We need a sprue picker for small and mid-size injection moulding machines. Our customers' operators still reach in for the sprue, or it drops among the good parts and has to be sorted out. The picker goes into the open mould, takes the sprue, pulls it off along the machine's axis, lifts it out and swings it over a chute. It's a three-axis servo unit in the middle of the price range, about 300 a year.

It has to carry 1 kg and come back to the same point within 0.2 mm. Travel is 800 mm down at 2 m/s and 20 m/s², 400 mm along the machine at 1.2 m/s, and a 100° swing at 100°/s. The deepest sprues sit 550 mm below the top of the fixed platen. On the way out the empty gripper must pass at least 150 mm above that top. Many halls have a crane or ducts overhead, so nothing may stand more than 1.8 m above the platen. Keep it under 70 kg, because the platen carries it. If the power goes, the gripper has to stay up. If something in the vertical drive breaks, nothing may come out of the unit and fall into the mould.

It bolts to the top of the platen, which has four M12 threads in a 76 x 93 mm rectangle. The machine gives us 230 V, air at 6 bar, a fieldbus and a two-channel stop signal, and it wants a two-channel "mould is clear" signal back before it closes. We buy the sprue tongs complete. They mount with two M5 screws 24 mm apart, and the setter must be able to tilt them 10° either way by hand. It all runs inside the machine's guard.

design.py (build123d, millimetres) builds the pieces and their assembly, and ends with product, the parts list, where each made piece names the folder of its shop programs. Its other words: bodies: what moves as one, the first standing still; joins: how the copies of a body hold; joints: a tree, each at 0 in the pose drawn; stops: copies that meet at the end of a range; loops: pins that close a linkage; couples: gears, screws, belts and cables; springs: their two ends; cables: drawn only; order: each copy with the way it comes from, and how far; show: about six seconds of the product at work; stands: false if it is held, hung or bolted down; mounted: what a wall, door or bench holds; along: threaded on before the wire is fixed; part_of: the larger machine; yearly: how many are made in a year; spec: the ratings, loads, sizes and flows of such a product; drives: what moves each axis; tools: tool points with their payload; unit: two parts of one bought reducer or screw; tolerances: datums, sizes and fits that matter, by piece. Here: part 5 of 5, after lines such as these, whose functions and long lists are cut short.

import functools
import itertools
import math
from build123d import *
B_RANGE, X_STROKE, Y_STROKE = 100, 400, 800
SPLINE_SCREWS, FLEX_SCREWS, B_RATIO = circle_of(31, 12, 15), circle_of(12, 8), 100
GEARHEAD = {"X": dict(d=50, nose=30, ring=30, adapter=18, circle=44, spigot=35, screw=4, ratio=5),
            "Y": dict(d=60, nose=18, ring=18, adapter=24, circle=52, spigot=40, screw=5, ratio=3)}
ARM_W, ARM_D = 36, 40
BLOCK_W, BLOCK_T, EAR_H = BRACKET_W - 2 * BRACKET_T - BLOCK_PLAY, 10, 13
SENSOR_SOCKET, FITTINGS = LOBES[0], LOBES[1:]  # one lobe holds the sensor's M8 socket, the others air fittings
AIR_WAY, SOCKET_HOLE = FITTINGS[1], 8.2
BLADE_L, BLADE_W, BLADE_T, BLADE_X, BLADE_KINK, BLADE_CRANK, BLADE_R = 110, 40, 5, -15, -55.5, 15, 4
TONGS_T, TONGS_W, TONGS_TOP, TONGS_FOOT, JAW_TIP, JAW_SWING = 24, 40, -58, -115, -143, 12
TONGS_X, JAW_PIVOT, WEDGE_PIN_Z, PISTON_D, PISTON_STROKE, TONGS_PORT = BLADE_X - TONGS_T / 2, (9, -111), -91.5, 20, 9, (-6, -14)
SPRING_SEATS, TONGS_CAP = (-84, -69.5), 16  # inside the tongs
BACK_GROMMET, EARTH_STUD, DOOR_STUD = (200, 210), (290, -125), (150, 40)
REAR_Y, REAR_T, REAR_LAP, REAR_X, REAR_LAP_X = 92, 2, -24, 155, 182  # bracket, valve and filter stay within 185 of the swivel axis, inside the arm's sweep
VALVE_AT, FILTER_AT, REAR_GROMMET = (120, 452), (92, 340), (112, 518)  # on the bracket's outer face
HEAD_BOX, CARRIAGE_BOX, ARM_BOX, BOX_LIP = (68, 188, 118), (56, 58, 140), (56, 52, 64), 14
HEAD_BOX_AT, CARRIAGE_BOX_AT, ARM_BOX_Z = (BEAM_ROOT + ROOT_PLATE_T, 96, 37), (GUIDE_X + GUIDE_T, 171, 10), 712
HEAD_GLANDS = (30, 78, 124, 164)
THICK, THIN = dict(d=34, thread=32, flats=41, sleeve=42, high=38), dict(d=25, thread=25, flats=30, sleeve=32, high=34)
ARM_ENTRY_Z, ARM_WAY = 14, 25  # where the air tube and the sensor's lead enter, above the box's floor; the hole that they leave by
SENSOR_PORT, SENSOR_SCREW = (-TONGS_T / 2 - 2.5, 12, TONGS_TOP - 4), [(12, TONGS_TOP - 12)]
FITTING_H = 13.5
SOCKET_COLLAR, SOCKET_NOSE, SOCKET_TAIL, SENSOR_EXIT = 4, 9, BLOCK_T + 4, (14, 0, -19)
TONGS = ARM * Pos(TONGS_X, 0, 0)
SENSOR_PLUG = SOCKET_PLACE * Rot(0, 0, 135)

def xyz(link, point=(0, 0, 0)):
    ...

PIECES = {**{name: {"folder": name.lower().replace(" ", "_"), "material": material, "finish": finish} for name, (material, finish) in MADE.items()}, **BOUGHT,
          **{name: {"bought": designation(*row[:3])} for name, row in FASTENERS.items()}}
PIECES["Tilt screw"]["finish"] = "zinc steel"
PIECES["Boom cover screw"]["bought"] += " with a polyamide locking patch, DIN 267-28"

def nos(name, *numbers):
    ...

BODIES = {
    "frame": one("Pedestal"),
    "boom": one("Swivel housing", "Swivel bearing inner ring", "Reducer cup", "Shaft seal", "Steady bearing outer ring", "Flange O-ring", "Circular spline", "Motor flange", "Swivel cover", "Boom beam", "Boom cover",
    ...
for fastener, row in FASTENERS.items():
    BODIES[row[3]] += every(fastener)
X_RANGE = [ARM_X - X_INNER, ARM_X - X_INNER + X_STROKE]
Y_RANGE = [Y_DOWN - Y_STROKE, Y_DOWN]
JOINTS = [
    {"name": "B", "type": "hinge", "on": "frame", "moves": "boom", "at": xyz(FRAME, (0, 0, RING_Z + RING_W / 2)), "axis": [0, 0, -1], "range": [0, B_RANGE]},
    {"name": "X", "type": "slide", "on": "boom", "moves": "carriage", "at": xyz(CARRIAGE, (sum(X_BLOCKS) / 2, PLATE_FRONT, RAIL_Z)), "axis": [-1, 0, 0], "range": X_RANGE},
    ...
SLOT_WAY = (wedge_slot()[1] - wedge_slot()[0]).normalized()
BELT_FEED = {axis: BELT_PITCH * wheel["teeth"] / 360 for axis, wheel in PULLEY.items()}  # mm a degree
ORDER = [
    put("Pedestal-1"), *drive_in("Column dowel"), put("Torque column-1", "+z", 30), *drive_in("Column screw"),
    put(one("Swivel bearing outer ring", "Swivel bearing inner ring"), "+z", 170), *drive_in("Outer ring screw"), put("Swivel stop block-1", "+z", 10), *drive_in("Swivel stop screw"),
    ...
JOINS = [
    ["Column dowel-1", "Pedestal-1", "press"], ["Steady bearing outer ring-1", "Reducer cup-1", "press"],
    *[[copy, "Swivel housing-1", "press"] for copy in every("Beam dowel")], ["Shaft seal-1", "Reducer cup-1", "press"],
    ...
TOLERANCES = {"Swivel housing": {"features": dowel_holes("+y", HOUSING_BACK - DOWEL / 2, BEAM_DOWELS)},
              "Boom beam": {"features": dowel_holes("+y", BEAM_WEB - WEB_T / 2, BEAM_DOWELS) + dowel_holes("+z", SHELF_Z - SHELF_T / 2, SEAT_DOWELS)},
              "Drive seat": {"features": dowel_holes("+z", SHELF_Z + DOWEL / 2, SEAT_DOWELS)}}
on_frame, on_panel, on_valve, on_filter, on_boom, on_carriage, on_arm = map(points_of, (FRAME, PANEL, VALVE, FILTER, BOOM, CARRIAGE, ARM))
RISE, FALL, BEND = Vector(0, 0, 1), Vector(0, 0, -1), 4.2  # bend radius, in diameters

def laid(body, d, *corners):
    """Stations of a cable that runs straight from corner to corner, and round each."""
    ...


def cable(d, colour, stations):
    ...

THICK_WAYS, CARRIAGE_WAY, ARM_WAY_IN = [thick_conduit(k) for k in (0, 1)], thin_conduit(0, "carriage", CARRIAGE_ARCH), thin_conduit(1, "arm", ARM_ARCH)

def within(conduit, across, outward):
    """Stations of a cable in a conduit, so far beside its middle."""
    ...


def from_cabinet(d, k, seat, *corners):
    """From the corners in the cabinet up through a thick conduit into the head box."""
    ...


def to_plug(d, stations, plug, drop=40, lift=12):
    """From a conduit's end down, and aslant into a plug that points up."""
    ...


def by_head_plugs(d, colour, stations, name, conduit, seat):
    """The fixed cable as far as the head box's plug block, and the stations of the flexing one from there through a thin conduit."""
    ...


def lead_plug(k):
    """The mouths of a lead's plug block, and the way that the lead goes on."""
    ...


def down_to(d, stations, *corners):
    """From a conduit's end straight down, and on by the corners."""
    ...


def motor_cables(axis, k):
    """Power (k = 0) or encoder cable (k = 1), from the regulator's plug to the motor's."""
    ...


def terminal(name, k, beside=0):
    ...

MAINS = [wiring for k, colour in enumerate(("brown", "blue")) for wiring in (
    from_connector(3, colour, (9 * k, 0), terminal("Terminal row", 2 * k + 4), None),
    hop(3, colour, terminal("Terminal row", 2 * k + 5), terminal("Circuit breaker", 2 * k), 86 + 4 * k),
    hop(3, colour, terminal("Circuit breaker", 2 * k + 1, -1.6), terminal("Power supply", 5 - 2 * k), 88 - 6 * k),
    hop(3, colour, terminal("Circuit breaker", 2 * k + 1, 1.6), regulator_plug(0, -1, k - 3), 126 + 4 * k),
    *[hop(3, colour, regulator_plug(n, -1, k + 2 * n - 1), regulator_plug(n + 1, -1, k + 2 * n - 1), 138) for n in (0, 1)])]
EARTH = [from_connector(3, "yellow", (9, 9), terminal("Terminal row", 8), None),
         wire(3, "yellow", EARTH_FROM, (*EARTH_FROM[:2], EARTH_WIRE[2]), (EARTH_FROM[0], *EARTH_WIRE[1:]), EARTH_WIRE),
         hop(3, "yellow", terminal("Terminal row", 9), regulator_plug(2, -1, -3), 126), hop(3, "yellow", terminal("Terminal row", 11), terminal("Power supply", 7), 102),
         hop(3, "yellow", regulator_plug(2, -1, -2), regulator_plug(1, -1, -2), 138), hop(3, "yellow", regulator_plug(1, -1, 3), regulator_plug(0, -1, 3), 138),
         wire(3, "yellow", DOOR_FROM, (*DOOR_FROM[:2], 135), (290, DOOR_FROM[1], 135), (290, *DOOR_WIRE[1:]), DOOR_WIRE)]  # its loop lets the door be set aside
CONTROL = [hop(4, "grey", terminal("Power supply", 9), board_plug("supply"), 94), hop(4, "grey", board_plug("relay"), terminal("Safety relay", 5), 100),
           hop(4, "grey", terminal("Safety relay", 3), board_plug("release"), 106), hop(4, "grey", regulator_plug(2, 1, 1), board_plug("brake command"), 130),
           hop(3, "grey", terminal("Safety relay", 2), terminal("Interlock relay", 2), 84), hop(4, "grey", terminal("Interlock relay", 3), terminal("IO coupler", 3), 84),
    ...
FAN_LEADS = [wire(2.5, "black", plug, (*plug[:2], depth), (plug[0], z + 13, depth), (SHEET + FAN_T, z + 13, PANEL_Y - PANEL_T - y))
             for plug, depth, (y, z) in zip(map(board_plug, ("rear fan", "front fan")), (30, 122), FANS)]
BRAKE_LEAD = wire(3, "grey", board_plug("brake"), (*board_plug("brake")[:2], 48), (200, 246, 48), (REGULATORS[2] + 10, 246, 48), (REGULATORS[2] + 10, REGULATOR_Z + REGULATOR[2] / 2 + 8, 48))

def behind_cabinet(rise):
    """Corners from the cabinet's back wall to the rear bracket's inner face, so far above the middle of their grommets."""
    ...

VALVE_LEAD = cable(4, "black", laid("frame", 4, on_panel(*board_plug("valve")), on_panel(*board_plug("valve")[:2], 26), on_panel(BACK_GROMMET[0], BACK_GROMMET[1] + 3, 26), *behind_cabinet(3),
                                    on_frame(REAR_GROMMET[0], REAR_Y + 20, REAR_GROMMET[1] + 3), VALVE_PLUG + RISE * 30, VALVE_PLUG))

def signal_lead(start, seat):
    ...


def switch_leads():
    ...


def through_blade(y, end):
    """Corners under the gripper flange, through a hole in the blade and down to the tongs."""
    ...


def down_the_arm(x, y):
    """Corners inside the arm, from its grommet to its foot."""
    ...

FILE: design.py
def sensor_leads():
    fixed, run = by_head_plugs(3, "black", signal_lead(terminal("IO coupler", 5), (-5, 6)), "sensor", ARM_WAY_IN, (0, -3))
    (first, second, way), (x, y, z) = lead_plug(1), SENSOR_PORT
    arm = laid("arm", 3, second, second + way * 4, on_arm(2.2, ARM_D / 2 + 3, ARM_BOX_Z + ARM_ENTRY_Z), *down_the_arm(2.2, SENSOR_SOCKET[1] - 4))
    plug = [Vector(xyz(SENSOR_PLUG, (SENSOR_EXIT[0] + reach, *SENSOR_EXIT[1:]))) for reach in (0, 12)]
    tongs = laid("gripper", 3, *plug, on_arm(TONGS_X + x, BLADE_W / 2 + 4, z + 34), on_arm(TONGS_X + x, y, z + 12), on_arm(TONGS_X + x, y, z))  # round the blade's edge
    return [fixed, *[cable(3, "black", stations) for stations in (to_plug(3, run, first, 26, 6), arm + [("gripper", on_arm(*SENSOR_SOCKET, SOCKET_TAIL), FALL)], tongs)]]


def air_tubes():  # 4 x 2.8
    supply = laid("frame", 4, on_filter(-21, 0, 28), on_filter(-37, 0, 28), on_filter(-37, 40, 28), on_valve(-8, -42, 9), on_valve(-8, -27.5, 9))
    corners = [on_valve(0, 27.5, 9), on_valve(0, 41, 9), on_frame(REAR_GROMMET[0] + 2, REAR_Y + 22, REAR_GROMMET[1] - 3), *behind_cabinet(-3)[::-1],
               on_panel(BACK_GROMMET[0], BACK_GROMMET[1] - 3, 62), on_panel(BACK_GROMMET[0] + 40, BACK_GROMMET[1] + 6, 62)]
    fixed, way = from_cabinet(4, 1, (-2, -7), *corners), within(ARM_WAY_IN, 0, 3)
    past_plugs = [on_boom(HEAD_BOX_AT[0] + HEAD_BOX[0] - 7, y, 118) for y in (HEAD_GLANDS[1] + 10, HEAD_GLANDS[3] - 10)]
    head = laid("boom", 4, fixed[-1][1], fixed[-1][1] + FALL * 44, *past_plugs, way[0][1] + FALL * 40, way[0][1])[1:-1]
    run = down_to(4, fixed + head + way, *down_the_arm(-2, AIR_WAY[1]))
    tongs = laid("gripper", 4, on_arm(*AIR_WAY, 1 - FITTING_H), *through_blade(AIR_WAY[1], (*TONGS_PORT, TONGS_TOP + FITTING_H - 1)))
    return [cable(4, "black", stations) for stations in (supply, run + [("gripper", on_arm(*AIR_WAY, BLOCK_T + FITTING_H - 1), FALL)], tongs)]


# Supply rails
#   230 V AC, 3.5 A, from the moulding machine: connector > terminals > two-pole breaker C6 > three servo regulators and the power supply (MAINS, 1.5 mm2).
#   Earth: connector > fifth terminal > DIN rail and the other earth terminals > cabinet stud, door stud, each regulator and the power supply (EARTH); the motor cables carry it on to boom and carriage.
#   Pedestal, brackets and boxes are bonded through their screws, whose seats are masked in coating.
#   24 V DC, 3.2 A, from the power supply > distribution board, whose fuses feed regulator logic (0.9 A), both safety relays and the IO coupler (0.5 A), fans (0.2 A), brake (0.3 A) and valve (0.13 A).
#   Air, 6 bar, from the moulding machine: filter regulator > 3/2 valve > tube through the conduits and the arm > gripper flange > tongs.
# Loads and inputs
#   B motor (1.6 A, 4.8 A peak), X motor (1.7 A, 5.1 A peak), Y motor (2.8 A, 8.4 A peak): regulators 1, 2, 3 (9 A peak), each by its power cable (4 x 0.75 mm2) and its encoder cable.
#   Stop button and guard of the moulding machine, two channels: connector > safety relay. Its instant contact has the regulators brake all axes (safe stop 1);
#   0.3 s later its delayed contacts open safe torque off of all three regulators, and the brake's supply.
#   Y brake, plus: the board's release plug > two delayed contacts of the safety relay in series > back to the board > brake plug > Y motor plug on regulator 3 > two more cores in the Y power cable.
#   Its minus is switched on the board by regulator 3's brake command. It holds when either is off, and a 24 V clamp lets it close fast.
#   Clear switch, two channels: switch lead > interlock relay > connector, where its contacts free the mould. Sprue sensor: sensor lead > IO coupler.
#   The Y cables and both leads have plugs in the head box, the leads also in the carriage's and the arm's box, and the sensor's lead at the gripper flange.
#   Valve: IO coupler > valve command > the board's valve output > valve lead, each with one core for either coil; a pulse switches it, and it stays so without power. Fans: the board's fan outputs. Braking resistor: regulator 3.
#   Fieldbus: connector > IO coupler > regulators.
CABLES = [*[cable(THICK["d"], "black", way) for way in THICK_WAYS], *[cable(THIN["d"], "black", way) for way in (CARRIAGE_WAY, ARM_WAY_IN)],
          *[length for axis in "BXY" for k in (0, 1) for length in motor_cables(axis, k)], *switch_leads(), *sensor_leads(), *air_tubes(), VALVE_LEAD, BRAKE_LEAD, *FAN_LEADS, *MAINS, *EARTH, *CONTROL]

product = {
    "name": "Three-axis servo sprue picker",
    "yearly": 300,
    "pieces": PIECES,
    "bodies": BODIES,
    "joins": JOINS,
    "tolerances": TOLERANCES,
    "joints": JOINTS,
    "stops": [{"joint": "X", "at": X_RANGE[0], "between": ["X striker-2", "X buffer-2"]}, {"joint": "X", "at": X_RANGE[1], "between": ["X striker-1", "X buffer-1"]},
              {"joint": "Y", "at": Y_RANGE[0], "between": ["Stop dog-1", "Y buffer-1"]}, {"joint": "Y", "at": Y_RANGE[1], "between": ["Top plate-1", "Catch buffer-1"]},
              {"joint": "grip", "at": 0, "between": ["Tongs piston-1", "Tongs body-1"]}, {"joint": "grip", "at": PISTON_STROKE, "between": nos("Tongs jaw", 1, 2)}],
    "loops": [{"between": [jaw, "piston"], "type": "slot", "at": xyz(TONGS, (0, 0, WEDGE_PIN_Z)), "axis": [1, 0, 0], "along": [0, side * SLOT_WAY.X, SLOT_WAY.Y]} for jaw, side in (("rear jaw", 1), ("front jaw", -1))],
    "couples": [{"follows": "B rotor", "drive": "B", "ratio": -B_RATIO, "between": ["Wave generator-1", "Flexspline-1"], "unit": True},
                {"follows": "X pulley", "drive": "X", "ratio": 1 / BELT_FEED["X"], "between": ["Pulley-1", "Belt bed-1"], "belt": "X belt-1"},
                {"follows": "idler", "drive": "X pulley", "between": ["Idler-1", "Pulley-1"], "belt": "X belt-1"},
                {"follows": "X rotor", "drive": "X pulley", "ratio": GEARHEAD["X"]["ratio"], "between": ["X sun wheel-1", "X planet carrier-1"], "unit": True},
                {"follows": "lower roller", "drive": "Y", "between": ["Roller-1", "Y belt run-1"], "friction": True},
                {"follows": "upper roller", "drive": "Y", "between": ["Roller-2", "Y belt run-1"], "friction": True},
                {"follows": "Y pulley", "drive": "Y", "ratio": 1 / BELT_FEED["Y"], "between": ["Small pulley-1", "Belt bed-2"], "belt": "Y belt loop-1"},
                {"follows": "Y rotor", "drive": "Y pulley", "ratio": GEARHEAD["Y"]["ratio"], "between": ["Y sun wheel-1", "Y planet carrier-1"], "unit": True}],
    "springs": [{"copy": "Tongs spring-1", "from": ["gripper", xyz(TONGS, (0, 0, SPRING_SEATS[0]))], "to": ["piston", xyz(TONGS, (0, 0, SPRING_SEATS[1]))]}],
    # B: the reducer's ratings. X and Y: motor torque x ratio x 0.95 on the pulley's pitch radius, Y at 3600 rpm. Grip: 6 bar on the piston, less its spring.
    # With 1 kg, B asks 43 N m to reach full speed in 0.25 s, X 125 N at 10 m/s2, and Y 183 N at 20 m/s2; the brake holds 245 N against a weight of 57.
    # Each jaw presses a 6 mm sprue with 75 N after friction, so the teeth hold 75 N at a grip of 0.5; 1 kg at 20 m/s2 pulls with 30.
    "drives": [{"joint": "B", "by": ["B stator-1", "B rotor-1"], "rated": 40, "peak": 82, "speed": 100, "brake": False},
               {"joint": "X", "by": ["X stator-1", "X rotor-1"], "rated": 104, "peak": 310, "speed": 1200, "brake": False},
               {"joint": "Y", "by": ["Y stator-1", "Y rotor-1"], "rated": 190, "peak": 560, "speed": 2000, "brake": True},
               {"joint": "grip", "by": ["Tongs body-1", "Tongs piston-1"], "rated": 165, "peak": 165, "speed": 120}],
    "tools": [{"on": "Tongs body-1", "at": xyz(TONGS, (0, 0, -135)), "payload_kg": 1}],
    "cables": CABLES,
    "order": ORDER,
    "show": [{"move": {"X": -300, "Y": 300}, "seconds": 1.0}, {"move": {"grip": PISTON_STROKE}, "seconds": 0.3}, {"move": {"X": -150}, "seconds": 0.5},
             {"move": {"Y": Y_RANGE[0] + 5}, "seconds": 0.8}, {"move": {"B": B_RANGE, "X": X_RANGE[1] - 5}, "seconds": 1.3}, {"move": {"grip": 0}, "seconds": 0.3},
             {"move": {"B": 0, "X": 0}, "seconds": 1.3}, {"move": {"Y": 0}, "seconds": 0.6}],
    "stands": False,
    "mounted": ["Pedestal-1"],
    "part_of": "injection moulding machine",  # it is bolted to the fixed platen, and works inside the machine's guard
    "spec": {"grams": 60000, "volts": 230, "watts": 800, "mates": [["Blade-1", "holes 24"]]},
}
